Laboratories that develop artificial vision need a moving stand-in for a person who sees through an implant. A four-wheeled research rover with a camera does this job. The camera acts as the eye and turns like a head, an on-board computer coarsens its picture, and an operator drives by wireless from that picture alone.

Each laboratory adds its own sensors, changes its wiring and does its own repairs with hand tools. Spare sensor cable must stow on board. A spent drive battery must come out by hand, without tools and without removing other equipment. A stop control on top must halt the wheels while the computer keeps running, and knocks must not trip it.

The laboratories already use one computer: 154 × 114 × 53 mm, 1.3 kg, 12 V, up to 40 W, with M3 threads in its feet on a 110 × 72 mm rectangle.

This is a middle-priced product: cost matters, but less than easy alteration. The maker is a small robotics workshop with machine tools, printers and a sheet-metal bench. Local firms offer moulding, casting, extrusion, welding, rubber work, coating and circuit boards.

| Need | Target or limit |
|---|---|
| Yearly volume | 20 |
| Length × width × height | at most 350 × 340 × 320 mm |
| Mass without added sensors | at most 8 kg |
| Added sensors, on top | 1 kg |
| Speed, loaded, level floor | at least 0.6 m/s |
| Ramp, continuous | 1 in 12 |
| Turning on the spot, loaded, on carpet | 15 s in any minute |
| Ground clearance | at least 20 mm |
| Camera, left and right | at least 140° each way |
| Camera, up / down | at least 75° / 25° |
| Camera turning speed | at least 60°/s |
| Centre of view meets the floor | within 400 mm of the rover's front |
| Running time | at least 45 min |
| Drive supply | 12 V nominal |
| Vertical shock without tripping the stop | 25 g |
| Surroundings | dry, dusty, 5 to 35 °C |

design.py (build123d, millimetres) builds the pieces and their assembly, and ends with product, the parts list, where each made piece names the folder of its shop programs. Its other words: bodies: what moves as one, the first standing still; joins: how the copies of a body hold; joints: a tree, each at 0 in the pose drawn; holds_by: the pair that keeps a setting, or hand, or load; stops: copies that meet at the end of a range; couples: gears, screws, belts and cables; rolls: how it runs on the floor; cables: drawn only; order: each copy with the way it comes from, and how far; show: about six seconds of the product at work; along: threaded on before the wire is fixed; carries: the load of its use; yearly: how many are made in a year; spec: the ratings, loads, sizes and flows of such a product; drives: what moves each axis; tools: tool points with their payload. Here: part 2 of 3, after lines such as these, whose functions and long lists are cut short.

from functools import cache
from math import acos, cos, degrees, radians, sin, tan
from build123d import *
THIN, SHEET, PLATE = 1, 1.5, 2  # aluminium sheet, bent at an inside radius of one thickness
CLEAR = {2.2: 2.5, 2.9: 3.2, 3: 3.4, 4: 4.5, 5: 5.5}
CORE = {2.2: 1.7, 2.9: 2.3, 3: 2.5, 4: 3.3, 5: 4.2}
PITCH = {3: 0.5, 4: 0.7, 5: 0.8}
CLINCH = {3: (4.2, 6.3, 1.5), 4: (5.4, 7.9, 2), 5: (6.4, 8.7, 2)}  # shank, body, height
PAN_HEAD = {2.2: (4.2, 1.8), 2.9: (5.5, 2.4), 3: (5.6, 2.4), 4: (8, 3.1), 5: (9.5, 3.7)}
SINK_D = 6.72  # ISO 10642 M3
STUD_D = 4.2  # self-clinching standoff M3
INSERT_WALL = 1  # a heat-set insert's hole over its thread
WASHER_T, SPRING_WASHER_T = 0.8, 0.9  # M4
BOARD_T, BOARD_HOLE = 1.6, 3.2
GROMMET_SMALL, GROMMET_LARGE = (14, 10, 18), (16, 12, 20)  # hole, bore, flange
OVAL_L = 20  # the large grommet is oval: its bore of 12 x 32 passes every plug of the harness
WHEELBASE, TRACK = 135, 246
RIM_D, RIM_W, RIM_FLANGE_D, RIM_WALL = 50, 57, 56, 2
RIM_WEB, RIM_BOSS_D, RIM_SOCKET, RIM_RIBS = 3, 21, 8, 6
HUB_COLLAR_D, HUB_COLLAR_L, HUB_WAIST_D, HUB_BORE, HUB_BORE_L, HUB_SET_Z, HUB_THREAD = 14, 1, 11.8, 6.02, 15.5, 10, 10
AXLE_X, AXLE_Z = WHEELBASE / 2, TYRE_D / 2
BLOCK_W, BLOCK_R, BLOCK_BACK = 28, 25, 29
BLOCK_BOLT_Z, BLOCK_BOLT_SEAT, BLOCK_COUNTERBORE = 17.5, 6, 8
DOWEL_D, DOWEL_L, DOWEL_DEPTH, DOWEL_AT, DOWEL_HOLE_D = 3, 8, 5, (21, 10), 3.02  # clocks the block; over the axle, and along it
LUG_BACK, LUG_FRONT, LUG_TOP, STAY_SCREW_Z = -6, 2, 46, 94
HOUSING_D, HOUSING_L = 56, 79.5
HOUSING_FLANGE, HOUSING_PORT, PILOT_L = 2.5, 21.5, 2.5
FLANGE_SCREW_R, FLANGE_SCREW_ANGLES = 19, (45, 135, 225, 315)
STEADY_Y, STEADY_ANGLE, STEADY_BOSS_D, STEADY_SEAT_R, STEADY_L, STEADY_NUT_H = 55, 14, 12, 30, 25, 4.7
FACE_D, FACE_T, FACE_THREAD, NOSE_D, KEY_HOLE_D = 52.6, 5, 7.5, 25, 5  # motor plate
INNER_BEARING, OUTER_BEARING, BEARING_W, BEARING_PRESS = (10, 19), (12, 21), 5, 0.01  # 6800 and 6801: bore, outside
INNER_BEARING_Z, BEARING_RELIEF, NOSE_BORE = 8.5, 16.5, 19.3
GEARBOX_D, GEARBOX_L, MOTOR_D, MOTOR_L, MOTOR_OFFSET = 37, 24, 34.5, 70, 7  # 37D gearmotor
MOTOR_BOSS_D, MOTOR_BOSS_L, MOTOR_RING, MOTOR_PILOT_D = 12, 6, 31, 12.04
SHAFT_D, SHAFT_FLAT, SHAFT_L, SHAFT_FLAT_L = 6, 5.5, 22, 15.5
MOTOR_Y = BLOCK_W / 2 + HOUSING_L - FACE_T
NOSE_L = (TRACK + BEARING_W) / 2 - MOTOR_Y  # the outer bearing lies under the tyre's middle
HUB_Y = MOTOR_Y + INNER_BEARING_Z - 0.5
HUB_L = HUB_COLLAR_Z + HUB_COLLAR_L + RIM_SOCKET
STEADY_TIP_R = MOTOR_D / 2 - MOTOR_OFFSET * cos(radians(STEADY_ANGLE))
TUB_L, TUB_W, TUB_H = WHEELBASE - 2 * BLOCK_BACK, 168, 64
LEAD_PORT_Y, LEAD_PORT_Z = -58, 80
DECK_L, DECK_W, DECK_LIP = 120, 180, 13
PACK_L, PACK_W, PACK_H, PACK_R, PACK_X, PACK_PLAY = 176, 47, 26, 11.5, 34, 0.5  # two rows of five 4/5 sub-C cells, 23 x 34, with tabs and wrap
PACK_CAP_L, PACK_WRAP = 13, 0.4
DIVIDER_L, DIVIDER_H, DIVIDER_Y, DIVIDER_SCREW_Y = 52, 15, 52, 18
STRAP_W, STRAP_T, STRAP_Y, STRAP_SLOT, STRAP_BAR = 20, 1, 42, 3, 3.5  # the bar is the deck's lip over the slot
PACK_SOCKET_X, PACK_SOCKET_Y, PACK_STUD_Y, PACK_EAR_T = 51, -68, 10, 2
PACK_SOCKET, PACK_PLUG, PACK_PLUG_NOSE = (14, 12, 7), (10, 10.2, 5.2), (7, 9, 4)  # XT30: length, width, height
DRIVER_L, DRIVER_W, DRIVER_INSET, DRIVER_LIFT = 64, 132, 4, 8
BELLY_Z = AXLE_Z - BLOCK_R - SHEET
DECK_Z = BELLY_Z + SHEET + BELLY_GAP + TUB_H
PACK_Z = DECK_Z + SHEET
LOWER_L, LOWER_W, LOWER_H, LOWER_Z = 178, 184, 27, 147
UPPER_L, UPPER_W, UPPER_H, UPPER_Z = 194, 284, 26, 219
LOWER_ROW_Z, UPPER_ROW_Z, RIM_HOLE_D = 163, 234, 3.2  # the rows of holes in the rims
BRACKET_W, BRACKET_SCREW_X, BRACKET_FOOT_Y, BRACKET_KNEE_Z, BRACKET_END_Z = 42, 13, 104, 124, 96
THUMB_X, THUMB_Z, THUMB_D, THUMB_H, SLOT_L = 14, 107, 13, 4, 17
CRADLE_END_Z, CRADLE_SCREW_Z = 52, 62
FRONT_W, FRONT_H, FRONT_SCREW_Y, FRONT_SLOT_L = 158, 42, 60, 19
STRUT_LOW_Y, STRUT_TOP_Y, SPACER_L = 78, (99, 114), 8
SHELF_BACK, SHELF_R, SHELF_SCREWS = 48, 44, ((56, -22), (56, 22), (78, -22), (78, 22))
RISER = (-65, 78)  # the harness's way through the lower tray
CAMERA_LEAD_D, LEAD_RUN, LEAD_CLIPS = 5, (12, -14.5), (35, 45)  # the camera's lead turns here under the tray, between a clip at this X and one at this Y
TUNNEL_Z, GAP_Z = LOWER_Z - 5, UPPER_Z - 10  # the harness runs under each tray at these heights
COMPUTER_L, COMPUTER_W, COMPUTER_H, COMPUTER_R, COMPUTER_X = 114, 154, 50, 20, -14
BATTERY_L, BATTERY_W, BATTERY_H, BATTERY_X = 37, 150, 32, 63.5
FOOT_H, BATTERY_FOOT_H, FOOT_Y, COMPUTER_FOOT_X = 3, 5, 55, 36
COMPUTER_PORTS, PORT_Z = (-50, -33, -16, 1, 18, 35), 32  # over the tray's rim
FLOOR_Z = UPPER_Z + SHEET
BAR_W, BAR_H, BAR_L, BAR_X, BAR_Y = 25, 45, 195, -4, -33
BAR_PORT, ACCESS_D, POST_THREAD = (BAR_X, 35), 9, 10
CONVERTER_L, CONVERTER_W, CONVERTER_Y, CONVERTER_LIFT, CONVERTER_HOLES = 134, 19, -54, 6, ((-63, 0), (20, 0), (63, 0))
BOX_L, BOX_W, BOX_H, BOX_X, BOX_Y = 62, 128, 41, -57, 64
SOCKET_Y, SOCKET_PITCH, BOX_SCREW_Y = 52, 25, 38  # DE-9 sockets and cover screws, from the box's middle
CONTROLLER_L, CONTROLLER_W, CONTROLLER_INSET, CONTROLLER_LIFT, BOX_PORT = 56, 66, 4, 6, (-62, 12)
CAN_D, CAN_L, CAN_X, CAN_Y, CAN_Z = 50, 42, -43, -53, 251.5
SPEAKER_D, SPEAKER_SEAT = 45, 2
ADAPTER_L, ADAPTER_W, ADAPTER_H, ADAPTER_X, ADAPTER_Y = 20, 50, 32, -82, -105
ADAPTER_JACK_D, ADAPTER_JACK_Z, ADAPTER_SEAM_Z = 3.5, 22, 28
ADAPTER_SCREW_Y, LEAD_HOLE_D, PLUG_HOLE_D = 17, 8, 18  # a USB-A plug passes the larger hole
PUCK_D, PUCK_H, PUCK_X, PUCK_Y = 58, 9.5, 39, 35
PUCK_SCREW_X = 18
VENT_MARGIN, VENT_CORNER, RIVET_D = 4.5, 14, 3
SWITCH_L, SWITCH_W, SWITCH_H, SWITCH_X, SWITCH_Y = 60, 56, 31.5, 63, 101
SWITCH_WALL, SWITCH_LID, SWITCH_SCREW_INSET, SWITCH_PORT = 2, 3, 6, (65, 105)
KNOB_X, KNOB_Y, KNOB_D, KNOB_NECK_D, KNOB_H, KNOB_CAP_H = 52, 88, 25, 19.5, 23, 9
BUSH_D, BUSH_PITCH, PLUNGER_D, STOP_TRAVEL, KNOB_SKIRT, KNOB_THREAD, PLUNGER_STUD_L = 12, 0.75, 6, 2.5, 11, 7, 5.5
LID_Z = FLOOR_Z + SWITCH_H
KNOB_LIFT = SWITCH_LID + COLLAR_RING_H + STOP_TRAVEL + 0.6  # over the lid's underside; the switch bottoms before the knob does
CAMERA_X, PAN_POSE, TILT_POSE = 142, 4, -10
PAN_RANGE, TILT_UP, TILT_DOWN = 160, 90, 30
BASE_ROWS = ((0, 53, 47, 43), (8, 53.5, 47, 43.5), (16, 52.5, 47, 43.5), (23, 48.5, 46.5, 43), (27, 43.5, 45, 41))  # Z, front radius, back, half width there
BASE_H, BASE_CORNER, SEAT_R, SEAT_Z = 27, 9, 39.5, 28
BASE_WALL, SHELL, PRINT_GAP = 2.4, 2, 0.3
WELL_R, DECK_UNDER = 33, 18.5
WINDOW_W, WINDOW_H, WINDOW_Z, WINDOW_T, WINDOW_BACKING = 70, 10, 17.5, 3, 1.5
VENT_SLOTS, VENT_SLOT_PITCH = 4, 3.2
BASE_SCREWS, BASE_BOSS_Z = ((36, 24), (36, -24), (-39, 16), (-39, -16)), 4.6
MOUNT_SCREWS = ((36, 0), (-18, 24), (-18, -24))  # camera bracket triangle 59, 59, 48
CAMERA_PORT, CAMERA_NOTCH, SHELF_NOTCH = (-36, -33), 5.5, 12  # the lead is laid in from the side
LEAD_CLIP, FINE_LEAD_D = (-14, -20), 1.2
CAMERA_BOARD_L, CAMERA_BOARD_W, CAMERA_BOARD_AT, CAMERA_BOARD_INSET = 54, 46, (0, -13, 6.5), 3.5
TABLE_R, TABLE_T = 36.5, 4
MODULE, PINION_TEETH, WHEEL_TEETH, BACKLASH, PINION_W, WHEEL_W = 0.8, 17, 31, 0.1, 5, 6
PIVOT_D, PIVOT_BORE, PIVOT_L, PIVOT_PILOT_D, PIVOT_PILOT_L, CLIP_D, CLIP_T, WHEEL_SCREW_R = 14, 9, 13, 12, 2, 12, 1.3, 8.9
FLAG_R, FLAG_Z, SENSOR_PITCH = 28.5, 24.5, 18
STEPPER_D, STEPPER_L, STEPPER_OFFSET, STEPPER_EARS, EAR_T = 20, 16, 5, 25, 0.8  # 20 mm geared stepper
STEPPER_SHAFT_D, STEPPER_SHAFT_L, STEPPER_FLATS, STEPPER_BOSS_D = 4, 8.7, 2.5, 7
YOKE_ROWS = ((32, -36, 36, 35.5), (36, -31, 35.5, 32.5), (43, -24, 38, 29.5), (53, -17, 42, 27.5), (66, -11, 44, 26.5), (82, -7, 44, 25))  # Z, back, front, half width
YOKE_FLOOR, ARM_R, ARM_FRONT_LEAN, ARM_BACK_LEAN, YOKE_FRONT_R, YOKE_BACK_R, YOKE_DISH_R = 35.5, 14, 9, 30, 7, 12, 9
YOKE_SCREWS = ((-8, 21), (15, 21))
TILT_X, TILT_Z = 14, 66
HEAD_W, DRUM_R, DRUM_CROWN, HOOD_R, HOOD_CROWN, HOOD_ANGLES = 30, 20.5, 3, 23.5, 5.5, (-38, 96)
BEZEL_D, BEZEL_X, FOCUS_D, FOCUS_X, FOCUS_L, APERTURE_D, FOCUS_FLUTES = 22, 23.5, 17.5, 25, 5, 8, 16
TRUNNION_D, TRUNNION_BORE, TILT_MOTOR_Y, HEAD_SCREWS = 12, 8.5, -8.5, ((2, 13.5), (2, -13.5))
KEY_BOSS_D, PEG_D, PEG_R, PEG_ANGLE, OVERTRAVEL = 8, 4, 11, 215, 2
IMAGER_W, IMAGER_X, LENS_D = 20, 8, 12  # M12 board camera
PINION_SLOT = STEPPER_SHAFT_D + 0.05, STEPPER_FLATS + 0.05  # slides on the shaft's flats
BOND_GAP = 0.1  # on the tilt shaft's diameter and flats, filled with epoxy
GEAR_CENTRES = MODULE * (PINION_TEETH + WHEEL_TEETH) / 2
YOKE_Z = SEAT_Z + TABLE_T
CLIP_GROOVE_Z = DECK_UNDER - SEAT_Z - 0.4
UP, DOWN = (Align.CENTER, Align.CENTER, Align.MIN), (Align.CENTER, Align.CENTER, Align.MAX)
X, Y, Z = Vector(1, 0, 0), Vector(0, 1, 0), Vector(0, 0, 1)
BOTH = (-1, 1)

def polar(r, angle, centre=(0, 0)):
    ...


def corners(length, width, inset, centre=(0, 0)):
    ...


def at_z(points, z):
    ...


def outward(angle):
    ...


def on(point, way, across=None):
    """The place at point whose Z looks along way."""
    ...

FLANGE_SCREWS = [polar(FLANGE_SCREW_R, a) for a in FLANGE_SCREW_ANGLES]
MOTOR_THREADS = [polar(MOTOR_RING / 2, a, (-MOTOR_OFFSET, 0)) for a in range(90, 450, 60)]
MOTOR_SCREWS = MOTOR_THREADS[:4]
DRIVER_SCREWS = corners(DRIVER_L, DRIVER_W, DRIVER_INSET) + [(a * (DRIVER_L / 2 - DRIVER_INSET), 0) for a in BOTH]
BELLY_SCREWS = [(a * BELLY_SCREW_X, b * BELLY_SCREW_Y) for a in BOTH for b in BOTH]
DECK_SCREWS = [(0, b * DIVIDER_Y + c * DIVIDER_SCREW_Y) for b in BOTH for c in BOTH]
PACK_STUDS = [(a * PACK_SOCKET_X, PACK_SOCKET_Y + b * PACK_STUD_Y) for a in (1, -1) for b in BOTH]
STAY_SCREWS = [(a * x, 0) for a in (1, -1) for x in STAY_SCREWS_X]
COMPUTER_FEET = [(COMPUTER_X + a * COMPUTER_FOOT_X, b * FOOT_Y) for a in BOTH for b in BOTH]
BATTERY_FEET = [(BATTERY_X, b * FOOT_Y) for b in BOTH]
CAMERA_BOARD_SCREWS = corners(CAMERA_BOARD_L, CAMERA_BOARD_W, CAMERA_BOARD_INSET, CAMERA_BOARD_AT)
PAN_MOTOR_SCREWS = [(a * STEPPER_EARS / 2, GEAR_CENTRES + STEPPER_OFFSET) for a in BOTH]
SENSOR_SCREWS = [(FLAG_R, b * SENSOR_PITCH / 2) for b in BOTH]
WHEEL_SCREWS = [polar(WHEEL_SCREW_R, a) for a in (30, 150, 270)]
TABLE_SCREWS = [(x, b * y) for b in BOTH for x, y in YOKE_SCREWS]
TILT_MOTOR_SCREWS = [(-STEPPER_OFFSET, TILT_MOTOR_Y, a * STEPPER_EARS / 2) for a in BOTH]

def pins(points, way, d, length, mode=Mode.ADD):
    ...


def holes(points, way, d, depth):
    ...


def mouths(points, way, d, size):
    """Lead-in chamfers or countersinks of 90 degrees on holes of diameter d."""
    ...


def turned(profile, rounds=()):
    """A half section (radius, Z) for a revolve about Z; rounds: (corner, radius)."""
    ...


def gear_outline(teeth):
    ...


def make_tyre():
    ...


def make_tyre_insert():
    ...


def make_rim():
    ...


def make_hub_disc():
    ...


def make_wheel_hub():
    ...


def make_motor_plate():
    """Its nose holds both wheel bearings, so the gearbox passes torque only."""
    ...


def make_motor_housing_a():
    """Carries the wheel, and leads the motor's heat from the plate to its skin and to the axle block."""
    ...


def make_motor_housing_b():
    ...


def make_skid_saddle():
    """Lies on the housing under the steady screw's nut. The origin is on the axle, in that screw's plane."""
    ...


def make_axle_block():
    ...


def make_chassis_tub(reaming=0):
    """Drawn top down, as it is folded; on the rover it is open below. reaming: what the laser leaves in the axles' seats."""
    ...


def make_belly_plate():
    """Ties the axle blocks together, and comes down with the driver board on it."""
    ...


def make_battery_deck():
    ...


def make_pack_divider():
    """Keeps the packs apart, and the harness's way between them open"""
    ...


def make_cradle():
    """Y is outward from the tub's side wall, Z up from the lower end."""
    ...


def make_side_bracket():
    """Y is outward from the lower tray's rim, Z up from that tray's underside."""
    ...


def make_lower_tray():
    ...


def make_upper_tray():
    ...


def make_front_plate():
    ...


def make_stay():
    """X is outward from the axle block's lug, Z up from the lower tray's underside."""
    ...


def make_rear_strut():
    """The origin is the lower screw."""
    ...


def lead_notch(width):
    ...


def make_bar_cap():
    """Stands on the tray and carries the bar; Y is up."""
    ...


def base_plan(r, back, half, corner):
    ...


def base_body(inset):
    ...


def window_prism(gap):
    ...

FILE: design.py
def make_camera_base():
    roof, deck = BASE_H - SHELL, DECK_UNDER + SHELL
    with BuildPart() as backing:
        add(window_prism(WINDOW_BACKING))
        add(base_body(WINDOW_T + WINDOW_BACKING), mode=Mode.SUBTRACT)
    with BuildPart() as room:
        add(base_body(BASE_WALL))
        add(backing.part, mode=Mode.SUBTRACT)
        split(bisect_by=Plane.XY.offset(roof), keep=Keep.BOTTOM)
    with BuildPart() as bosses:
        pins(at_z(BASE_SCREWS, BASE_BOSS_Z), Z, 7, BASE_H)
        add(base_body(BASE_WALL - 0.8), mode=Mode.INTERSECT)
    with BuildPart() as recess:
        add(window_prism(PRINT_GAP))
        add(base_body(WINDOW_T), mode=Mode.SUBTRACT)
    with BuildPart() as base:
        add(base_body(0))
        add(room.part, mode=Mode.SUBTRACT)
        add(bosses.part)
        add(recess.part, mode=Mode.SUBTRACT)
        holes(at_z(BASE_SCREWS, BASE_BOSS_Z), Z, CORE[2.9], 9)
        _, r, back, half = BASE_ROWS[-1]
        extrude(Pos(0, 0, BASE_H) * base_plan(r - 1.5, back - 6, half - 2, 1.5), -0.5, mode=Mode.SUBTRACT)
        with BuildSketch(Plane.XY.offset(BASE_H)):  # vents in the rear corners
            for b in BOTH:
                for k in range(VENT_SLOTS):
                    with Locations(Location(polar(SEAT_R + 2 + k * VENT_SLOT_PITCH, b * 135), b * 45)):
                        SlotOverall(22 - 6 * k, 1.6)
        extrude(amount=-SHELL, mode=Mode.SUBTRACT)
        # the turntable's bearing ring, and the well for the gears
        revolve(turned(((0, DECK_UNDER), (WELL_R + SHELL, DECK_UNDER), (WELL_R + SHELL, roof + 0.5), (SEAT_R, roof + 0.5), (SEAT_R, SEAT_Z), (0, SEAT_Z)), [((SEAT_R, SEAT_Z), 0.8)]), Axis.Z)
        holes([(0, 0, deck)], Z, 2 * WELL_R, BASE_H)
        holes([(0, 0, DECK_UNDER)], Z, PIVOT_D + PRINT_GAP, SHELL)
        mouths([(0, 0, deck)], -Z, PIVOT_D + PRINT_GAP, 0.4)
        holes([(0, GEAR_CENTRES, DECK_UNDER)], Z, STEPPER_BOSS_D + PRINT_GAP, SHELL)
        pins(at_z(PAN_MOTOR_SCREWS + SENSOR_SCREWS, deck), Z, 5.5, FLAG_Z - deck - 0.5)
        holes(at_z(PAN_MOTOR_SCREWS + SENSOR_SCREWS, DECK_UNDER), Z, CORE[2.2], FLAG_Z)
        with Locations((FLAG_R, 0, DECK_UNDER)):
            Box(8.4, 5.4, SHELL, align=UP, mode=Mode.SUBTRACT)  # the home sensor's window
        with Locations((-FLAG_R - 2, 0, deck)):
            Box(6, 10, SEAT_Z - deck - 1, align=UP)  # the rib that ends the pan
        with Locations((*LEAD_CLIP, DECK_UNDER)):  # grips the head's leads between their coil and their service loop
            Box(4.4, 4, 6.5, align=DOWN)
            with Locations((0, 0, -1.5)):
                Box(FINE_LEAD_D, 4, 5, align=DOWN, mode=Mode.SUBTRACT)
        holes([(WELL_R + 8, 0, WINDOW_Z)], X, 5, 15)  # the status lamp shines through here
    return base.part


def make_camera_window():
    with BuildPart() as window:
        add(window_prism(0))
        add(base_body(0), mode=Mode.INTERSECT)
        add(base_body(WINDOW_T), mode=Mode.SUBTRACT)
    return window.part


def make_camera_bottom():
    inset = BASE_WALL + PRINT_GAP
    _, r, back, half = BASE_ROWS[0]
    with BuildPart() as bottom:
        extrude(base_plan(r - inset, back - inset, half - inset, BASE_CORNER - inset), SHELL)
        pins(at_z(BASE_SCREWS, 0), Z, 9, BASE_BOSS_Z)
        holes(at_z(BASE_SCREWS, 0), Z, 6.2, BASE_BOSS_Z - SHELL)
        holes(at_z(BASE_SCREWS, 0), Z, CLEAR[2.9], BASE_BOSS_Z)
        pins(at_z(MOUNT_SCREWS, 0), Z, 8, 5)
        holes(at_z(MOUNT_SCREWS, 0), Z, 3 + INSERT_WALL, 5)
        pins(at_z(CAMERA_BOARD_SCREWS, 0), Z, 5, CAMERA_BOARD_AT[2])
        holes(at_z(CAMERA_BOARD_SCREWS, CAMERA_BOARD_AT[2]), -Z, CORE[2.2], 5.5)
        extrude(lead_notch(CAMERA_NOTCH), SHELL, mode=Mode.SUBTRACT)
    return bottom.part


def make_turntable():
    with BuildPart() as table:
        Cylinder(TABLE_R, TABLE_T, align=UP)
        fillet(table.edges().group_by(Axis.Z)[-1], 0.8)
        with Locations((FLAG_R, 0, 0)):
            Box(1.2, 5, SEAT_Z - FLAG_Z, align=DOWN)  # home flag
        holes([(0, 0, 0)], Z, PIVOT_PILOT_D + 0.2, TABLE_T)
        holes(at_z(WHEEL_SCREWS + TABLE_SCREWS, 0), Z, CLEAR[2.2], TABLE_T)
        holes(at_z(TABLE_SCREWS, 0), Z, 4.8, SHELL)
    return table.part


def make_pan_wheel():
    """Z = 0 lies against the turntable."""
    groove, pivot, bore, pilot = CLIP_GROOVE_Z, PIVOT_D / 2, PIVOT_BORE / 2, PIVOT_PILOT_D / 2
    with BuildPart() as wheel:
        extrude(gear_outline(WHEEL_TEETH), -WHEEL_W)
        revolve(turned(((0, PIVOT_PILOT_L), (pilot - 0.4, PIVOT_PILOT_L), (pilot, PIVOT_PILOT_L - 0.4), (pilot, 0), (pivot, 0), (pivot, groove), (CLIP_D / 2, groove), (CLIP_D / 2, groove - CLIP_T - 0.05),
                        (pivot, groove - CLIP_T - 0.05), (pivot, 0.5 - PIVOT_L), (pivot - 0.5, -PIVOT_L), (0, -PIVOT_L))), Axis.Z)
        Hole(bore)
        holes(at_z(WHEEL_SCREWS, 0), -Z, CORE[2.2], WHEEL_W)
    return wheel.part


def make_pan_pinion():
    with BuildPart() as pinion:
        extrude(gear_outline(PINION_TEETH), PINION_W)
        Box(*PINION_SLOT, PINION_W, align=UP, mode=Mode.SUBTRACT)
    return pinion.part


@cache
def yoke_body(inset):
    """The flared shoulder with its two arms; with an inset, the room inside it."""
    centre, floor, reach = (TILT_X, TILT_Z), YOKE_FLOOR - inset, TABLE_R + 15
    front, back = polar(ARM_R - inset, -ARM_FRONT_LEAN, centre), polar(ARM_R - inset, 180 - ARM_BACK_LEAN, centre)
    front_foot, back_foot = [(x - (z - floor) * tan(radians(lean)), floor) for (x, z), lean in ((front, ARM_FRONT_LEAN), (back, ARM_BACK_LEAN))]
    with BuildPart() as body:
        for z, x0, x1, half in YOKE_ROWS:
            with BuildSketch(Plane.XY.offset(z)), Locations(((x0 + x1) / 2, 0)):
                Ellipse((x1 - x0) / 2 - 1.3 * inset, half - 1.1 * inset)
        loft()
        with BuildSketch(Plane.XZ) as side:
            with BuildLine():
                ThreePointArc(front, polar(ARM_R - inset, 90, centre), back)
                Polyline(back, back_foot, (-reach, floor), (-reach, 0), (reach, 0), (reach, floor), front_foot, front)
            make_face()
            for foot, radius in ((front_foot, YOKE_FRONT_R), (back_foot, YOKE_BACK_R)):
                fillet(side.vertices().sort_by_distance((*foot, 0))[0], radius + inset)
        extrude(amount=reach, both=True, mode=Mode.INTERSECT)
        with Locations(on((TILT_X, 0, TILT_Z), Y, Z)):
            Cylinder(FOCUS_X + 2 + inset, HEAD_W + 1 + 2 * inset, mode=Mode.SUBTRACT)
        with BuildSketch(Plane.XZ), Locations((TILT_X - 4 - inset, floor)):  # the dished floor between the arms
            RectangleRounded(2 * reach, 2 * (TILT_Z - floor), YOKE_DISH_R + inset, align=(Align.MIN, Align.MIN))
        extrude(amount=(HEAD_W + 1) / 2 + inset, both=True, mode=Mode.SUBTRACT)
    return body.part


def yoke_half(b):
    with BuildPart() as room:
        add(yoke_body(SHELL))
        for x, y in YOKE_SCREWS:  # screw bosses, ribbed to the skirt
            holes([(x, b * y, 0)], Z, 5.5, YOKE_Z + 7)
            with Locations((x, b * (y + 8), 0)):
                Box(SHELL, 16, YOKE_Z + 6, align=UP, mode=Mode.SUBTRACT)
        if b < 0:
            holes([(TILT_X, 0, TILT_Z)], -Y, 10, TABLE_R)
    with BuildPart() as half:
        add(yoke_body(0))
        add(room.part, mode=Mode.SUBTRACT)
        split(bisect_by=Plane((0, b * 0.05, 0), z_dir=Y * b))
        holes([(x, b * y, YOKE_Z) for x, y in YOKE_SCREWS], Z, CORE[2.2], 5.5)
    return half.part


def make_yoke_right():
    with BuildPart() as yoke:
        add(yoke_half(-1))
        pins([(TILT_X, -(HEAD_W + 1) / 2, TILT_Z)], Y, KEY_BOSS_D, SHELL + 0.5)
        with BuildSketch(Plane.XZ), Locations((TILT_X, TILT_Z)):  # keyed and bonded to the tilt stepper's shaft
            Circle((STEPPER_SHAFT_D + BOND_GAP) / 2)
            Rectangle(STEPPER_FLATS + BOND_GAP, 2 * STEPPER_SHAFT_D, mode=Mode.INTERSECT)
        extrude(amount=STEPPER_SHAFT_L - TILT_MOTOR_Y + 0.5, mode=Mode.SUBTRACT)
    return yoke.part


def make_yoke_left():
    with BuildPart() as yoke:
        add(yoke_half(1))
        holes([(TILT_X, 0, TILT_Z)], Y, TRUNNION_D + PRINT_GAP, HEAD_W / 2 + SHELL + 1)
        mouths([(TILT_X, (HEAD_W + 1) / 2, TILT_Z)], Y, TRUNNION_D + PRINT_GAP, 0.4)
        with BuildSketch(Plane.XZ):  # the head's peg runs here; the stepper finds its zero against the lower end
            with BuildLine(mode=Mode.PRIVATE):
                way = CenterArc((TILT_X, TILT_Z), PEG_R, PEG_ANGLE - TILT_DOWN - OVERTRAVEL, TILT_DOWN + TILT_UP + 2 * OVERTRAVEL)
            SlotArc(way, PEG_D + 2 * PRINT_GAP)
        extrude(amount=-(HEAD_W / 2 + SHELL + 1), mode=Mode.SUBTRACT)
    return yoke.part


@cache
def head_body(inset):
    """A crowned drum with a higher hood over the lens; with an inset, the room inside it."""
    side, (chin, brow) = HEAD_W / 2 - inset, HOOD_ANGLES
    with BuildPart() as body:
        for r, crown, start, sweep in ((DRUM_R, DRUM_CROWN, 0, 360), (HOOD_R, HOOD_CROWN, chin + 3 * inset, brow - chin - 6 * inset)):
            with BuildSketch(Plane.XY.rotated((0, -start, 0))):
                with BuildLine():
                    edge = r - inset - crown
                    ThreePointArc((edge, -side), (r - inset, 0), (edge, side))
                    Polyline((edge, side), (0, side), (0, -side), (edge, -side))
                make_face()
            revolve(axis=Axis((0, 0, 0), -Y), revolution_arc=sweep)
    return body.part


def head_half(b):
    side = HEAD_W / 2
    with BuildPart() as bosses:
        pins([(x, 0, z) for x, z in HEAD_SCREWS], Y * b, 6.5, side)
        with Locations(*[(IMAGER_X + BOARD_T / 2, b * (side - 4), c * (IMAGER_W / 2 - 2)) for c in BOTH]):  # slotted blocks hold the corners of the imager's board
            Box(5.5, 6, 8)
        add(head_body(SHELL / 2), mode=Mode.INTERSECT)
    with BuildPart() as half:
        add(head_body(0))
        pins([(BEZEL_X, 0, 0)], -X, BEZEL_D, 8)
        fillet(half.edges().filter_by(GeomType.CIRCLE).filter_by(lambda e: abs(e.radius - BEZEL_D / 2) < 0.01), 1)
        add(head_body(SHELL), mode=Mode.SUBTRACT)
        holes([(BEZEL_X, 0, 0)], -X, FOCUS_D + 0.5, 10)
        add(bosses.part)
        with Locations((IMAGER_X + (BOARD_T + PRINT_GAP) / 2, 0, 0)):  # the board is bonded to the back of its slots
            Box(BOARD_T + PRINT_GAP, IMAGER_W + PRINT_GAP, IMAGER_W + PRINT_GAP, mode=Mode.SUBTRACT)
        split(bisect_by=Plane((0, 0, 0), z_dir=Y * b))
    return half.part


def make_head_right():
    with BuildPart() as head:
        add(head_half(-1))
        holes([(x, 0, z) for x, z in HEAD_SCREWS], -Y, CORE[2.2], 6)
        pins(TILT_MOTOR_SCREWS, -Y, 5, HEAD_W / 2 + TILT_MOTOR_Y - 1)
        holes(TILT_MOTOR_SCREWS, -Y, CORE[2.2], 5.7)
        holes([(0, TILT_MOTOR_Y, 0)], -Y, KEY_BOSS_D + 2 * PRINT_GAP, HEAD_W)
    return head.part


def make_head_left():
    side = HEAD_W / 2
    with BuildPart() as head:
        add(head_half(1))
        pins([(0, side, 0)], Y, TRUNNION_D, 3)
        chamfer(head.edges().group_by(Axis.Y)[-1], 0.4)
        pins([(x, side, z) for x, z in [polar(PEG_R, PEG_ANGLE)]], Y, PEG_D, SHELL + 0.5)
        holes([(0, side - SHELL, 0)], Y, TRUNNION_BORE, side)
        holes([(x, 0, z) for x, z in HEAD_SCREWS], Y, CLEAR[2.2], SHELL)
        holes([(x, SHELL, z) for x, z in HEAD_SCREWS], Y, 4.6, side)
    return head.part


def make_focus_ring():
    """Z = 0 is the front."""
    with BuildPart() as ring:
        Cylinder(FOCUS_D / 2, FOCUS_L, align=DOWN)
        chamfer(ring.edges().group_by(Axis.Z)[-1], 1)
        with PolarLocations(FOCUS_D / 2 + 0.2, FOCUS_FLUTES):
            Cylinder(0.8, FOCUS_L, align=DOWN, mode=Mode.SUBTRACT)
        holes([(0, 0, -1)], -Z, LENS_D + 0.2, FOCUS_L)
        Hole(APERTURE_D / 2)
    return ring.part


# ---- Circuit boards
def board(length, width, screws, d=BOARD_HOLE):
    with BuildPart() as plate:
        with BuildSketch():
            Rectangle(length, width)
            with Locations(*screws):
                Circle(d / 2, mode=Mode.SUBTRACT)
        extrude(amount=BOARD_T)
    return plate.part


CONTROLLER_HOLES = corners(CONTROLLER_L, CONTROLLER_W, CONTROLLER_INSET)
CAMERA_BOARD_HOLES = corners(CAMERA_BOARD_L, CAMERA_BOARD_W, CAMERA_BOARD_INSET)


def make_driver_board():
    return board(DRIVER_L, DRIVER_W, DRIVER_SCREWS)


def make_controller_board():
    return board(CONTROLLER_L, CONTROLLER_W, CONTROLLER_HOLES)


def make_converter_board():
    return board(CONVERTER_L, CONVERTER_W, CONVERTER_HOLES)


def make_camera_board():
    return board(CAMERA_BOARD_L, CAMERA_BOARD_W, CAMERA_BOARD_HOLES, CLEAR[2.2])


# ---- Bought units
def make_gearmotor():
    with BuildPart() as motor:
        pins([(-MOTOR_OFFSET, 0, 0)], -Z, MOTOR_D, MOTOR_L)
        fillet(motor.edges().group_by(Axis.Z)[0], 2)
        pins([(-MOTOR_OFFSET, 0, 0)], -Z, GEARBOX_D, GEARBOX_L)
        pins([(0, 0, 0)], Z, MOTOR_BOSS_D, MOTOR_BOSS_L)
        holes([(0, 0, MOTOR_BOSS_L)], -Z, SHAFT_D + 0.06, 2 * MOTOR_BOSS_L)
        holes(at_z(MOTOR_THREADS, 0), -Z, 3, 3.6)
    return motor.part


def make_gearmotor_shaft():
    with BuildPart() as shaft:
        pins([(0, 0, SHAFT_L)], -Z, SHAFT_D, SHAFT_L + MOTOR_BOSS_L - 0.1)
        chamfer(shaft.edges().group_by(Axis.Z)[-1], 0.4)
        with Locations((SHAFT_FLAT, 0, SHAFT_L)):
            Box(SHAFT_D, SHAFT_D, SHAFT_FLAT_L, align=DOWN, mode=Mode.SUBTRACT)
    return shaft.part


def make_ring(bore, outside, width):
    with BuildPart() as ring:
        Cylinder(outside / 2, width, align=UP)
        Hole(bore / 2)
    return ring.part


def make_stepper():
    with BuildPart() as motor:
        pins([(0, -STEPPER_OFFSET, 0)], -Z, STEPPER_D, STEPPER_L)
        fillet(motor.edges().group_by(Axis.Z)[0], 0.8)
        with BuildSketch(), Locations((0, -STEPPER_OFFSET)):
            SlotOverall(STEPPER_EARS + 5.5, 5.5)
            with GridLocations(STEPPER_EARS, 0, 2, 1):
                Circle(CLEAR[2.2] / 2, mode=Mode.SUBTRACT)
        extrude(amount=-EAR_T)
        with Locations((0, -STEPPER_OFFSET - STEPPER_D / 2 + 1, -3)):
            Box(8, 4.6, STEPPER_L - 5, align=DOWN)  # wire cover
        pins([(0, 0, 0)], Z, STEPPER_BOSS_D, 1.5)
        holes([(0, 0, 1.5)], -Z, STEPPER_SHAFT_D + 0.06, 6.5)
    return motor.part


def make_stepper_shaft():
    with BuildPart() as shaft:
        pins([(0, 0, STEPPER_SHAFT_L)], -Z, STEPPER_SHAFT_D, STEPPER_SHAFT_L + 4.9)
        with Locations(*[(0, b * (STEPPER_FLATS + STEPPER_SHAFT_D) / 2, STEPPER_SHAFT_L) for b in BOTH]):
            Box(STEPPER_SHAFT_D, STEPPER_SHAFT_D, PINION_W, align=DOWN, mode=Mode.SUBTRACT)
    return shaft.part


def make_home_sensor():
    with BuildPart() as sensor:
        with BuildSketch():
            SlotOverall(SENSOR_PITCH + 5.5, 5.5, rotation=90)
            with GridLocations(0, SENSOR_PITCH, 1, 2):
                Circle(CLEAR[2.2] / 2, mode=Mode.SUBTRACT)
        extrude(amount=-EAR_T)
        with Locations((0, 0, -2)):
            Box(8, 5, 10.5, align=UP)
        with Locations((0, 0, 3.5)):
            Box(2.8, 5, 5, align=UP, mode=Mode.SUBTRACT)
    return sensor.part


def make_imager():
    """Z = 0 is the back of its board."""
    with BuildPart() as imager:
        Box(IMAGER_W, IMAGER_W, BOARD_T, align=UP)
        Box(LENS_D + 1, LENS_D + 1, 7, align=UP)
        Cylinder(LENS_D / 2, FOCUS_X - IMAGER_X - 1, align=UP)
        holes([(0, 0, FOCUS_X - IMAGER_X - 1)], -Z, APERTURE_D + 1, 2)
    return imager.part


def make_lens_glass():
    with BuildPart() as glass:
        Cylinder(APERTURE_D / 2 + 0.5, 2, align=UP)
    return glass.part


def make_drive_pack():
    with BuildPart() as pack:
        with BuildSketch(Plane.XZ):
            RectangleRounded(PACK_W, PACK_H, PACK_R, align=(Align.CENTER, Align.MIN))
        extrude(amount=PACK_L / 2, both=True)
        fillet(pack.edges().group_by(Axis.Y)[0] + pack.edges().group_by(Axis.Y)[-1], 3)
        with BuildSketch(*[Plane.XZ.offset(b * (PACK_L / 2 - PACK_CAP_L)) for b in BOTH]), Locations((0, PACK_H / 2)):  # the seams of the end caps
            Rectangle(PACK_W + 2, PACK_H + 2)
            RectangleRounded(PACK_W - 2 * PACK_WRAP, PACK_H - 2 * PACK_WRAP, PACK_R - PACK_WRAP, mode=Mode.SUBTRACT)
        extrude(amount=0.6, both=True, mode=Mode.SUBTRACT)
    return pack.part


def make_pack_strap():
    """Over both packs; each end passes a slot in the deck's lip and holds on itself. Z = 0 is the deck's top."""
    side, lip, top, shoulder = PACK_X + PACK_W / 2, DECK_L / 2, DECK_LIP - SHEET, PACK_H - PACK_R
    under = top - STRAP_BAR
    with BuildPart() as strap:
        with BuildSketch(Plane.XZ):
            with Locations((0, PACK_H / 2)):
                RectangleRounded(2 * (side + STRAP_T), PACK_H + 2 * STRAP_T, PACK_R + STRAP_T)
            with Locations((0, shoulder)):
                Rectangle(2 * lip, PACK_H, align=(Align.CENTER, Align.MAX), mode=Mode.SUBTRACT)
            for a in BOTH:
                eye = [(side, under - STRAP_T), (lip + STRAP_T, under - STRAP_T), (lip + STRAP_T, top + 1), (side, shoulder + 4.5)]
                bar = [(lip - SHEET, under), (lip, under), (lip, top + 0.7), (lip - SHEET, shoulder + 0.5)]
                for points, mode in ((eye, Mode.ADD), (bar, Mode.SUBTRACT)):
                    Polygon(*[(a * x, z) for x, z in points][::a], align=None, mode=mode)
            RectangleRounded(2 * side, PACK_H, PACK_R, align=(Align.CENTER, Align.MIN), mode=Mode.SUBTRACT)
        extrude(amount=STRAP_W / 2, both=True)
    return strap.part


def make_pack_socket():
    """The origin lies between its studs, on the deck's underside; the plug comes from +X."""
    length, width, height = PACK_SOCKET
    with BuildPart() as socket:
        with BuildSketch():
            SlotCenterToCenter(2 * PACK_STUD_Y, 8, rotation=90)
            with GridLocations(0, 2 * PACK_STUD_Y, 1, 2):
                Circle(CLEAR[3] / 2, mode=Mode.SUBTRACT)
        extrude(amount=-PACK_EAR_T)
        with Locations((1, 0, 0)):
            Box(*PACK_SOCKET, align=(Align.MIN, Align.CENTER, Align.MAX))
        with Locations((1 + length, 0, -height / 2)):
            Box(*PACK_PLUG_NOSE, align=(Align.MAX, Align.CENTER, Align.CENTER), mode=Mode.SUBTRACT)
    return socket.part


def make_pack_plug():
    with BuildPart() as plug:
        Box(*PACK_PLUG, align=(Align.MIN, Align.CENTER, Align.CENTER))
        fillet(plug.edges().filter_by(Axis.X), 1.5)
        Box(*PACK_PLUG_NOSE, align=(Align.MAX, Align.CENTER, Align.CENTER))
    return plug.part


def make_computer():
    feet = [(x - COMPUTER_X, y, 0) for x, y in COMPUTER_FEET]
    with BuildPart() as computer:
        with BuildSketch(Plane.XY.offset(FOOT_H)):
            RectangleRounded(COMPUTER_L, COMPUTER_W, COMPUTER_R)
        extrude(amount=COMPUTER_H)
        fillet(computer.edges().group_by(Axis.Z)[-1], 1.5)
        pins(feet, Z, 12, FOOT_H)
        holes(feet, Z, 3, 6)
        with Locations((COMPUTER_L / 2, 0, COMPUTER_H - 7)):
            Box(4, COMPUTER_W - 2 * COMPUTER_R - 6, 2.5, mode=Mode.SUBTRACT)  # disc slot
        with Locations(*[(-COMPUTER_L / 2, y, PORT_Z) for y in COMPUTER_PORTS]):
            Box(4, 13, 6, mode=Mode.SUBTRACT)  # ports
    return computer.part


def make_computer_battery():
    feet = [(0, y, 0) for x, y in BATTERY_FEET]
    with BuildPart() as battery:
        with Locations((0, 0, BATTERY_FOOT_H)):
            Box(BATTERY_L, BATTERY_W, BATTERY_H, align=UP)
        fillet(battery.edges(), 2)
        with Locations((0, 5, BATTERY_FOOT_H + BATTERY_H)), GridLocations(0, 43, 1, 3):
            Box(18, 36, 1.5, align=DOWN, mode=Mode.SUBTRACT)
        holes([(10, BATTERY_W / 2, BATTERY_H - 1)], -Y, 5.7, 9)  # charge inlet, over the tray's rim
        pins(feet, Z, 12, BATTERY_FOOT_H)
        holes(feet, Z, 3, BATTERY_FOOT_H)
    return battery.part


def make_wireless_adapter():
    with BuildPart() as adapter:
        Box(ADAPTER_L, ADAPTER_W, ADAPTER_H, align=UP)
        fillet(adapter.edges().filter_by(Axis.Y), 1)
        holes([(0, b * ADAPTER_SCREW_Y, 0) for b in BOTH], Z, 3, 6)
    return adapter.part


def make_adapter_end():
    with BuildPart() as end:
        with BuildSketch():
            RectangleRounded(ADAPTER_L, ADAPTER_H, 1, align=(Align.CENTER, Align.MIN))
            with Locations((0, ADAPTER_JACK_Z)):
                SlotOverall(2 * ADAPTER_JACK_D, ADAPTER_JACK_D, rotation=90, mode=Mode.SUBTRACT)
        extrude(amount=1)
        with Locations((0, ADAPTER_SEAM_Z, 1)):
            Box(ADAPTER_L, 0.8, 0.4, align=DOWN, mode=Mode.SUBTRACT)
    return end.part


def make_receiver():
    with BuildPart() as puck:
        Cylinder(PUCK_D / 2, PUCK_H, align=UP)
        fillet(puck.edges().group_by(Axis.Z)[-1], 1)
        holes([(a * PUCK_SCREW_X, 0, 0) for a in BOTH], Z, 3, 6)
    return puck.part


def make_speaker():
    r = SPEAKER_D / 2
    with BuildPart() as speaker:
        revolve(turned(((0, -8), (9, -8), (9, -4.5), (r - 5, -4.5), (r - 3, 0), (r, 0), (r, 1.5), (r - 3, 1.5), (6, -1.5), (0, 0))), Axis.Z)
    return speaker.part


def make_stop_switch():
    """Z = 0 lies against the underside of the lid."""
    with BuildPart() as switch:
        Box(14, 14, 16, align=DOWN)
        Cylinder(BUSH_D / 2, 9, align=UP)
        with Locations((-4, 0, -16), (4, 0, -16)):
            Box(0.6, 3, 5, align=DOWN)
        holes([(0, 0, -4)], Z, PLUNGER_D + 0.2, 13)
        holes([(0, 0, -4)], -Z, 9.2, 2 + STOP_TRAVEL)
    return switch.part


def make_stop_plunger():
    with BuildPart() as plunger:
        pins([(0, 0, -4)], Z, PLUNGER_D, 4 + KNOB_LIFT + KNOB_SKIRT)
        pins([(0, 0, KNOB_LIFT + KNOB_SKIRT)], Z, 4, PLUNGER_STUD_L)
        chamfer(plunger.edges().group_by(Axis.Z)[-1], 0.5)
        pins([(0, 0, -4)], -Z, 9, 2)
    return plunger.part


def make_rocker_switch():
    with BuildPart() as switch:
        Box(21, 15, 2, align=UP)
        Box(19, 12.7, 11, align=DOWN)
        with Locations((-3.5, 0, -11), (3.5, 0, -11)):
            Box(0.8, 4.8, 6.1, align=DOWN)
        with BuildSketch(Plane.XZ):
            Polygon((-8.3, 2), (8.3, 2), (8.3, 5.1), (-8.3, 3), align=None)
        extrude(amount=5, both=True)
    return switch.part


def make_sensor_socket():
    """DE-9; Z = 0 lies against the inside of the lid."""
    posts = [(a * SOCKET_PITCH / 2, 0, 0) for a in BOTH]
    with BuildPart() as socket:
        with BuildSketch():
            RectangleRounded(30.8, 12.5, 1)
        extrude(amount=-1)
        Box(19, 10.5, 9, align=DOWN)
        pins(posts, -Z, 5.5, 5)
        holes(posts, -Z, 3, 5)
        with BuildSketch() as shell:
            Trapezoid(17, 8, 80)
            fillet(shell.vertices(), 2)
        extrude(amount=6)
        holes([(2.77 * (k - (n - 1) / 2), y, 6) for n, y in ((5, -1.42), (4, 1.42)) for k in range(n)], -Z, 1.2, 4)
    return socket.part


def make_grommet(hole, bore, flange, straight=0):
    """Z = 0 is the sheet's upper face; an oval one lies along X."""
    def outline(d):
        SlotCenterToCenter(straight, d) if straight else Circle(d / 2)

    with BuildPart() as grommet:
        with BuildSketch(Plane.XY, Plane.XY.offset(-SHEET - 2)):
            outline(flange)
        extrude(amount=2)
        fillet(grommet.edges().filter_by(Plane.XY), 0.8)
        with BuildSketch():
            outline(hole)
        extrude(amount=-SHEET)
        with BuildSketch():
            outline(bore)
        extrude(amount=SHEET + 2, both=True, mode=Mode.SUBTRACT)
        fillet(grommet.edges(Select.NEW).filter_by(Plane.XY), 0.4)
    return grommet.part


def make_cable_clip():
    """Z = 0 is its adhesive face; the lead runs along X."""
    drop, bore = LOWER_Z - TUNNEL_Z, CAMERA_LEAD_D / 2
    with BuildPart() as clip:
        Box(13, 13, 1.2, align=DOWN)
        with BuildSketch(Plane.YZ):
            Rectangle(2, drop - bore, align=(Align.CENTER, Align.MAX))
            with Locations((0, -drop)):
                Circle(bore + 1)
                Circle(bore, mode=Mode.SUBTRACT)
                Rectangle(1.4 * bore, drop, align=(Align.CENTER, Align.MAX), mode=Mode.SUBTRACT)
        extrude(amount=3, both=True)
    return clip.part


def make_cable_tie(bundle):
    with BuildPart() as tie:
        Cylinder(bundle / 2 + 1, 2.5)
        with Locations((bundle / 2, 0)):
            Box(3.6, 5, 4.7, align=(Align.MIN, Align.CENTER, Align.CENTER))
        Hole(bundle / 2)
    return tie.part


# ---- Fasteners
def shank(m, length, tapping=False):
    tip, point = (0.1 * m, 0.8 * m) if tapping else (0.38 * m, 0.12 * m)
    return [(0, -length), (tip, -length), (m / 2, point - length)]


def hexagon(across, z, height, mode=Mode.ADD):
    with BuildSketch(Plane.XY.offset(z)) as face:
        RegularPolygon(across / 2, 6, major_radius=False)
    extrude(face.sketch, height, mode=mode)


def make_pan_screw(m, length):
    d, h = PAN_HEAD[m]
    with BuildPart() as screw:
        revolve(turned(shank(m, length, m not in PITCH) + [(m / 2, 0), (d / 2, 0), (d / 2, h), (0, h)], [((d / 2, h), 0.6 * h)]), Axis.Z)
        with Locations((0, 0, h)), PolarLocations(0, 2, 0, 180):
            Box(0.55 * d, 0.12 * d, 0.6 * h, align=DOWN, mode=Mode.SUBTRACT)
    return screw.part

def make_socket_screw(kind, m, length):
    heads = {"cap": ([(m / 2, 0), (3.5, 0), (3.5, 3.6), (3.1, 4), (0, 4)], 3, 2.2),
             "button": ([(m / 2, 0), (2.85, 0), (2.85, 0.25), (2.3, 1), (1.3, 1.65), (0, 1.65)], 2, 1),
             "countersunk": ([(m / 2, (m - SINK_D) / 2), (SINK_D / 2, 0), (0, 0)], 2, 1.3),
             "set": ([(m / 2, 0), (0, 0)], m / 2, m / 2)}
    head, key, deep = heads[kind]
    with BuildPart() as screw:
        revolve(turned(shank(m, length) + head), Axis.Z)
        hexagon(key, head[-1][1], -deep, Mode.SUBTRACT)
    return screw.part


def make_hexagon_screw(m, length, across, height):
    with BuildPart() as screw:
        revolve(turned(shank(m, length) + [(m / 2, 0), (0, 0)]), Axis.Z)
        hexagon(across, 0, height)
    return screw.part


def make_thumb_screw(length):
    with BuildPart() as screw:
        revolve(turned(shank(4, length) + [(2, 0), (THUMB_D / 2, 0), (THUMB_D / 2, THUMB_H), (0, THUMB_H)], [((THUMB_D / 2, THUMB_H), 0.8)]), Axis.Z)
        with PolarLocations(THUMB_D / 2 + 0.15, 24):
            Cylinder(0.45, THUMB_H, align=UP, mode=Mode.SUBTRACT)
    return screw.part


def make_hexagon_post(m, across, length, thread):
    with BuildPart() as post:
        hexagon(across, 0, length)
        holes([(0, 0, 0)], Z, m, thread)
        holes([(0, 0, length)], -Z, m, thread)
    return post.part


def make_clinch_nut(m):
    neck, body, height = CLINCH[m]
    with BuildPart() as nut:
        Cylinder(body / 2, height, align=UP)
        Cylinder(neck / 2, 0.9, align=DOWN)
        Hole(m / 2)
    return nut.part


def make_pin(d, length):
    with BuildPart() as pin:
        Cylinder(d / 2, length, align=UP)
        chamfer(pin.edges().group_by(Axis.Z)[-1], 0.3)
    return pin.part


def make_spring_washer():
    with BuildPart() as washer:
        add(make_ring(4.1, 7.6, SPRING_WASHER_T))
        Box(4, 0.5, SPRING_WASHER_T, align=(Align.MIN, Align.CENTER, Align.MIN), mode=Mode.SUBTRACT)
    return washer.part


def make_insert(m, length):
    with BuildPart() as insert:
        Cylinder((m + INSERT_WALL) / 2, length, align=DOWN)
        Hole(m / 2)
    return insert.part


def make_rivet(grip):
    with BuildPart() as rivet:
        Cylinder(RIVET_D / 2, grip, align=DOWN)
        for z, way in ((0, Z), (-grip, -Z)):
            with Locations(on((0, 0, z), way)):
                Cone(2.6, 1.4, 1.8, align=UP)
    return rivet.part


def make_e_clip():
    with BuildPart() as clip:
        with BuildSketch():
            Circle(11.5)
            Circle(CLIP_D / 2, mode=Mode.SUBTRACT)
            Rectangle(12, 10.2, align=(Align.MIN, Align.CENTER), mode=Mode.SUBTRACT)
        extrude(amount=CLIP_T)
    return clip.part


# ---- Places
QUARTERS = ((1, -1), (-1, 1), (1, 1), (-1, -1))
WHEELS = ("front right wheel", "rear left wheel", "front left wheel", "rear right wheel")
AXLES = [on((a * AXLE_X, 0, AXLE_Z), Y * b, X * a) for a, b in QUARTERS]
LEVEL_AXLES = [on((a * AXLE_X, b * STEADY_Y, AXLE_Z), Y * -a, X * a) for a, b in QUARTERS]  # at the steady screws, Y up
ENDS = (1, -1)  # front, rear
PACK_SOCKETS = [on((a * PACK_SOCKET_X, PACK_SOCKET_Y, DECK_Z), Z, X * a) for a in ENDS]
PACK_PLUGS = [socket * Pos(1 + PACK_SOCKET[0], 0, -PACK_SOCKET[2] / 2) for socket in PACK_SOCKETS]
HARNESS = (BOX_PORT[0] - OVAL_L / 2, BOX_PORT[1])  # the controller's leads are tied at this end of their grommet
LOWER_FLOOR_Z = LOWER_Z + SHEET
CAMERA = Pos(CAMERA_X, 0, LOWER_Z)
YOKE = CAMERA * Rot(0, 0, PAN_POSE)
HEAD = YOKE * Pos(TILT_X, 0, TILT_Z) * Rot(0, -TILT_POSE, 0)
PINION_PHASE = 270 - (0.5 - (90 - PAN_POSE) * WHEEL_TEETH / 360 % 1) * 360 / PINION_TEETH
PINION = CAMERA * Pos(0, GEAR_CENTRES, DECK_UNDER) * Rot(0, 0, PINION_PHASE)
CAN = on((CAN_X, CAN_Y, CAN_Z), -X, -Z)
DRIVER = Pos(0, 0, BELLY_Z + DRIVER_LIFT)
CONTROLLER = Pos(BOX_X, BOX_Y, UPPER_Z + CONTROLLER_LIFT)
CONVERTER = on((BAR_X, CONVERTER_Y, UPPER_Z + CONVERTER_LIFT), Z, Y)
CAMERA_BOARD = CAMERA * Pos(*CAMERA_BOARD_AT)
SWITCH_BOX = Pos(SWITCH_X, SWITCH_Y, FLOOR_Z)
STOP = Pos(KNOB_X, KNOB_Y, LID_Z - SWITCH_LID)

# The middles of the plugs' sockets on each board
DRIVER_PLUGS = {"motors": [(a * 15, b * 21) for a, b in QUARTERS], "packs": [(a * 14, -59) for a in ENDS], "control": (0, 58)}
CONTROLLER_PLUGS = {"control": (-21, 0), "host": (-12, -27), "supply": (2, -27), "stop": (11.5, -27), "sensors": [(15, -19), (11, 27)]}
CONVERTER_PLUGS = {"battery": (53, 4), "switch": (42.5, 4), "computer": (33, 0), "controller": (-55, 4.5), "camera": (-55, -4.5)}
MOTOR_RATED_AMPS = 1.25
CONTROL_LINES = ["+5V", "GND", "FEED", "ARMED", "ENABLE", "GND", "SENSE1", "SENSE2", *(f"{line}{n}" for n in range(1, 5) for line in ("FWD", "REV", "A", "B"))]
CAMERA_PLUGS = {"host": (-21, -4), "pan": (-14, 18), "tilt": (1, -3), "imager": (1, -11), "home": (21, 6)}


def along_axles(z, points=((0, 0),)):
    return [axle * Pos(x, y, z) for axle in AXLES for x, y in points]


def from_below(points, z):
    return [on((x, y, z), -Z) for x, y in points]


if __name__ == "__main__":
    tyre, tyre_insert, rim, hub_disc, wheel_hub = make_tyre(), make_tyre_insert(), make_rim(), make_hub_disc(), make_wheel_hub()
    motor_plate, gearmotor, gearmotor_shaft = make_motor_plate(), make_gearmotor(), make_gearmotor_shaft()
    housing_a, housing_b, axle_block = make_motor_housing_a(), make_motor_housing_b(), make_axle_block()
    inner_ring, outer_ring = make_ring(INNER_BEARING[0], 12.9, BEARING_W), make_ring(13.1, INNER_BEARING[1], BEARING_W)
    wheel_inner_ring, wheel_outer_ring = make_ring(OUTER_BEARING[0], 14.9, BEARING_W), make_ring(15.1, OUTER_BEARING[1], BEARING_W)
    skid_saddle, dowel, stud = make_skid_saddle(), make_pin(DOWEL_D, DOWEL_L), make_pin(3, 8)
    pack_divider, pack_strap, pack_socket, pack_plug = make_pack_divider(), make_pack_strap(), make_pack_socket(), make_pack_plug()
    cradle, side_bracket, stay, rear_strut, bar_cap = make_cradle(), make_side_bracket(), make_stay(), make_rear_strut(), make_bar_cap()
    drive_pack, stepper, stepper_shaft, sensor_socket = make_drive_pack(), make_stepper(), make_stepper_shaft(), make_sensor_socket()
    small_grommet, large_grommet = make_grommet(*GROMMET_SMALL), make_grommet(*GROMMET_LARGE, OVAL_L)
    pan_screw, socket_screw, clinch_nut, post, ring, insert = map(cache, (make_pan_screw, make_socket_screw, make_clinch_nut, make_hexagon_post, make_ring, make_insert))
    thumb_screw, steady_screw, rivet = make_thumb_screw(6), make_socket_screw("set", 5, STEADY_L), make_rivet(SHEET + THIN)
    jack_post, spacer = make_hexagon_screw(3, 5, 4.8, 5), make_ring(4.3, 8, SPACER_L)
    spring_washer, web_y, steady_way = make_spring_washer(), HUB_Y + HUB_L + RIM_WEB, outward(STEADY_ANGLE)
    tyres = [on((a * AXLE_X, b * TRACK / 2, AXLE_Z), -Y, X) for a, b in QUARTERS]
    sides = [Rot(0, 0, 180), Rot(0, 0, 0)]  # right, left
    ends = [Rot(0, 0, 0), Rot(0, 0, 180)]
    tub_x, tub_y, upper_x, lower_x, box_top = TUB_L / 2, TUB_W / 2, UPPER_L / 2, LOWER_L / 2, FLOOR_Z + BOX_H

    assembly = Compound(children=[
        on((0, 0, DECK_Z), -Z, X) * make_chassis_tub(),  # Chassis tub-1
        *[on((a * (tub_x - SHEET), 0, AXLE_Z + b * BLOCK_BOLT_Z), X * -a) * clinch_nut(4) for a in ENDS for b in BOTH],  # Tub nut
        *[on((a * THUMB_X, b * (tub_y - SHEET), CRADLE_SCREW_Z), Y * -b) * clinch_nut(4) for b in BOTH for a in BOTH],  # Tub nut
        *[place * clinch_nut(4) for place in from_below(DECK_SCREWS, DECK_Z - SHEET)],  # Tub nut
        *[on((a * tub_x, LEAD_PORT_Y, LEAD_PORT_Z), X * a, Y) * large_grommet for a in ENDS],  # Large grommet
        on((0, 0, DECK_Z), Z, Y) * large_grommet,  # Large grommet
        Pos(0, 0, BELLY_Z) * make_belly_plate(),  # Belly plate-1
        *[place * pan_screw(4, 8) for place in from_below(BELLY_SCREWS, BELLY_Z)],  # Belly screw
        *[Pos(x, y, BELLY_Z) * ring(3, STUD_D, DRIVER_LIFT) for x, y in DRIVER_SCREWS],  # Driver standoff
        DRIVER * make_driver_board(),  # Driver board-1
        *[DRIVER * Pos(x, y, BOARD_T) * pan_screw(3, 6) for x, y in DRIVER_SCREWS],  # Driver screw
        Pos(0, 0, DECK_Z) * make_battery_deck(),  # Battery deck-1
        *[Pos(0, b * DIVIDER_Y, PACK_Z) * pack_divider for b in BOTH],  # Pack divider
        *[Pos(x, y, PACK_Z + SHEET) * pan_screw(4, 8) for x, y in DECK_SCREWS],  # Deck screw
        *[place * stud for place in from_below(PACK_STUDS, PACK_Z)],  # Pack stud
        *[place * pack_socket for place in PACK_SOCKETS],  # Pack socket
        *[place * pack_plug for place in PACK_PLUGS],  # Pack plug
        *[place * post(3, 5.5, 2.4, 1.2) for place in from_below(PACK_STUDS, DECK_Z - PACK_EAR_T)],  # Stud nut
        *[Pos(a * PACK_X, 0, PACK_Z) * drive_pack for a in ENDS],  # Drive pack
        *[Pos(0, b * STRAP_Y, PACK_Z) * pack_strap for b in BOTH],  # Pack strap
        *[axle * axle_block for axle in AXLES[:2]],  # Axle block
        *[axle * on((DOWEL_DEPTH - BLOCK_BACK, *DOWEL_AT), -X) * dowel for axle in AXLES[:2]],  # Block dowel
        *[on((a * (AXLE_X + BLOCK_BOLT_SEAT), 0, AXLE_Z + b * BLOCK_BOLT_Z), X * a) * socket_screw("cap", 4, 40) for a in ENDS for b in BOTH],  # Block screw
        *[place * housing_a for place in along_axles(BLOCK_W / 2)[:2]],  # Motor housing A
        *[place * housing_b for place in along_axles(BLOCK_W / 2)[2:]],  # Motor housing B
        *[place * skid_saddle for place in LEVEL_AXLES],  # Skid saddle
        *[place * socket_screw("button", 3, 8) for place in along_axles(BLOCK_W / 2 + HOUSING_FLANGE, FLANGE_SCREWS)],  # Housing screw
        *[place * gearmotor for place in along_axles(MOTOR_Y)],  # Gearmotor
        *[place * gearmotor_shaft for place in along_axles(MOTOR_Y)],  # Gearmotor shaft
        *[place * motor_plate for place in along_axles(MOTOR_Y)],  # Motor plate
        *[place * socket_screw("countersunk", 3, 8) for place in along_axles(MOTOR_Y + FACE_T, MOTOR_SCREWS)],  # Motor screw
        *[axle * on((*polar(HOUSING_D / 2, a), MOTOR_Y + FACE_T / 2), outward(a)) * socket_screw("button", 3, 8) for axle in AXLES for a in FLANGE_SCREW_ANGLES],  # Plate screw
        *[place * on(steady_way * (STEADY_TIP_R + STEADY_L), steady_way) * steady_screw for place in LEVEL_AXLES],  # Steady screw
        *[place * on(steady_way * STEADY_SEAT_R, steady_way) * post(5, 8, STEADY_NUT_H, STEADY_NUT_H / 2) for place in LEVEL_AXLES],  # Steady nut
        *[place * outer_ring for place in along_axles(MOTOR_Y + INNER_BEARING_Z)],  # Bearing outer ring
        *[place * inner_ring for place in along_axles(MOTOR_Y + INNER_BEARING_Z)],  # Bearing inner ring
        *[place * wheel_outer_ring for place in along_axles(MOTOR_Y + NOSE_L - BEARING_W)],  # Wheel bearing outer ring
        *[place * wheel_inner_ring for place in along_axles(MOTOR_Y + NOSE_L - BEARING_W)],  # Wheel bearing inner ring
        *[place * wheel_hub for place in along_axles(HUB_Y)],  # Wheel hub
        *[axle * on((SHAFT_FLAT - SHAFT_D / 2 + 4, 0, HUB_Y + HUB_SET_Z), X) * socket_screw("set", 4, 4) for axle in AXLES],  # Set screw
        *[place * rim for place in along_axles(TRACK / 2)],  # Rim
        *[place * tyre for place in tyres],  # Tyre
        *[place * tyre_insert for place in tyres],  # Tyre insert
        *[place * ring(4.3, 9, WASHER_T) for place in along_axles(web_y)],  # Wheel washer
        *[place * spring_washer for place in along_axles(web_y + WASHER_T)],  # Spring washer
        *[place * socket_screw("cap", 4, 12) for place in along_axles(web_y + WASHER_T + SPRING_WASHER_T)],  # Wheel screw
        *[place * hub_disc for place in along_axles((TRACK + RIM_W) / 2)],  # Hub disc
        *[side * Pos(0, tub_y, CRADLE_END_Z) * cradle for side in sides],  # Cradle
        *[side * on((a * THUMB_X, BRACKET_FOOT_Y - PLATE, THUMB_Z), -Y) * clinch_nut(4) for side in sides for a in BOTH],  # Cradle nut
        *[side * on((a * THUMB_X, tub_y + PLATE, CRADLE_SCREW_Z), Y) * pan_screw(4, 6) for side in sides for a in BOTH],  # Cradle screw
        *[side * Pos(0, LOWER_W / 2, LOWER_Z) * side_bracket for side in sides],  # Side bracket
        *[side * on((a * THUMB_X, BRACKET_FOOT_Y + PLATE, THUMB_Z), Y) * thumb_screw for side in sides for a in BOTH],  # Thumb screw
        *[side * on((a * BRACKET_SCREW_X, LOWER_W / 2 + PLATE, LOWER_ROW_Z), Y) * pan_screw(5, 6) for side in sides for a in BOTH],  # Bracket screw
        *[side * on((0, UPPER_W / 2 + PLATE, UPPER_ROW_Z), Y) * pan_screw(5, 6) for side in sides],  # Bracket screw
        Pos(0, 0, LOWER_Z) * make_lower_tray(),  # Lower tray-1
        *[side * on((a * BRACKET_SCREW_X, LOWER_W / 2 - SHEET, LOWER_ROW_Z), -Y) * clinch_nut(5) for side in sides for a in BOTH],  # Bracket nut
        *[on((a * (lower_x - SHEET), b * y, LOWER_ROW_Z), X * -a) * clinch_nut(4) for a, y in zip(ENDS, (FRONT_SCREW_Y, STRUT_LOW_Y)) for b in BOTH],  # Lower tray nut
        *[Pos(x, y, LOWER_FLOOR_Z) * clinch_nut(4) for x, y in (*STAY_SCREWS, *SHELF_SCREWS)],  # Lower tray nut
        Pos(*RISER, LOWER_FLOOR_Z) * large_grommet,  # Large grommet
        *[place * make_cable_clip() for place in (on((LEAD_CLIPS[0], LEAD_RUN[1], LOWER_Z), Z, X), on((LEAD_RUN[0], LEAD_CLIPS[1], LOWER_Z), Z, Y))],  # Cable clip
        *[end * Pos(AXLE_X + LUG_FRONT, 0, LOWER_Z) * stay for end in ends],  # Stay
        *[end * on((AXLE_X + LUG_FRONT + PLATE, 0, STAY_SCREW_Z), X) * pan_screw(4, 10) for end in ends],  # Stay screw
        *[place * pan_screw(4, 6) for place in from_below((*STAY_SCREWS, *SHELF_SCREWS), LOWER_Z - PLATE)],  # Floor screw
        Pos(COMPUTER_X, 0, LOWER_FLOOR_Z) * make_computer(),  # Computer-1
        Pos(BATTERY_X, 0, LOWER_FLOOR_Z) * make_computer_battery(),  # Computer battery-1
        *[place * pan_screw(3, 6) for place in from_below(COMPUTER_FEET + BATTERY_FEET, LOWER_Z)],  # Foot screw
        on((lower_x, 0, LOWER_Z), X, Y) * make_front_plate(),  # Front plate-1
        *[on((lower_x + PLATE, b * FRONT_SCREW_Y, LOWER_ROW_Z), X) * thumb_screw for b in BOTH],  # Thumb screw
        *[on((-upper_x - (b > 0) * PLATE, b * STRUT_LOW_Y, LOWER_ROW_Z), X * b, Y * b) * rear_strut for b in BOTH],  # Rear strut
        *[on((-lower_x, b * STRUT_LOW_Y, LOWER_ROW_Z), -X) * spacer for b in BOTH],  # Spacer
        *[on((-upper_x - PLATE, b * STRUT_LOW_Y, LOWER_ROW_Z), -X) * pan_screw(4, 16) for b in BOTH],  # Spacer screw
        *[on((-upper_x - PLATE, b * y, UPPER_ROW_Z), -X) * pan_screw(4, 6) for b in BOTH for y in STRUT_TOP_Y],  # Strut screw
        Pos(0, 0, UPPER_Z) * make_upper_tray(),  # Upper tray-1
        *[side * on((0, UPPER_W / 2 - SHEET, UPPER_ROW_Z), -Y) * clinch_nut(5) for side in sides],  # Bracket nut
        *[on((SHEET - upper_x, b * y, UPPER_ROW_Z), X) * clinch_nut(4) for b in BOTH for y in STRUT_TOP_Y],  # Upper tray nut
        Pos(*BOX_PORT, FLOOR_Z) * large_grommet,  # Large grommet
        on((*BAR_PORT, FLOOR_Z), Z, Y) * large_grommet,  # Large grommet
        Pos(*SWITCH_PORT, FLOOR_Z) * small_grommet,  # Small grommet-1
        Pos(*HARNESS, FLOOR_Z + 4.4) * make_cable_tie(12.4),  # Harness tie-1
        Pos(*SWITCH_PORT, FLOOR_Z + 4.4) * make_cable_tie(7),  # Switch tie-1
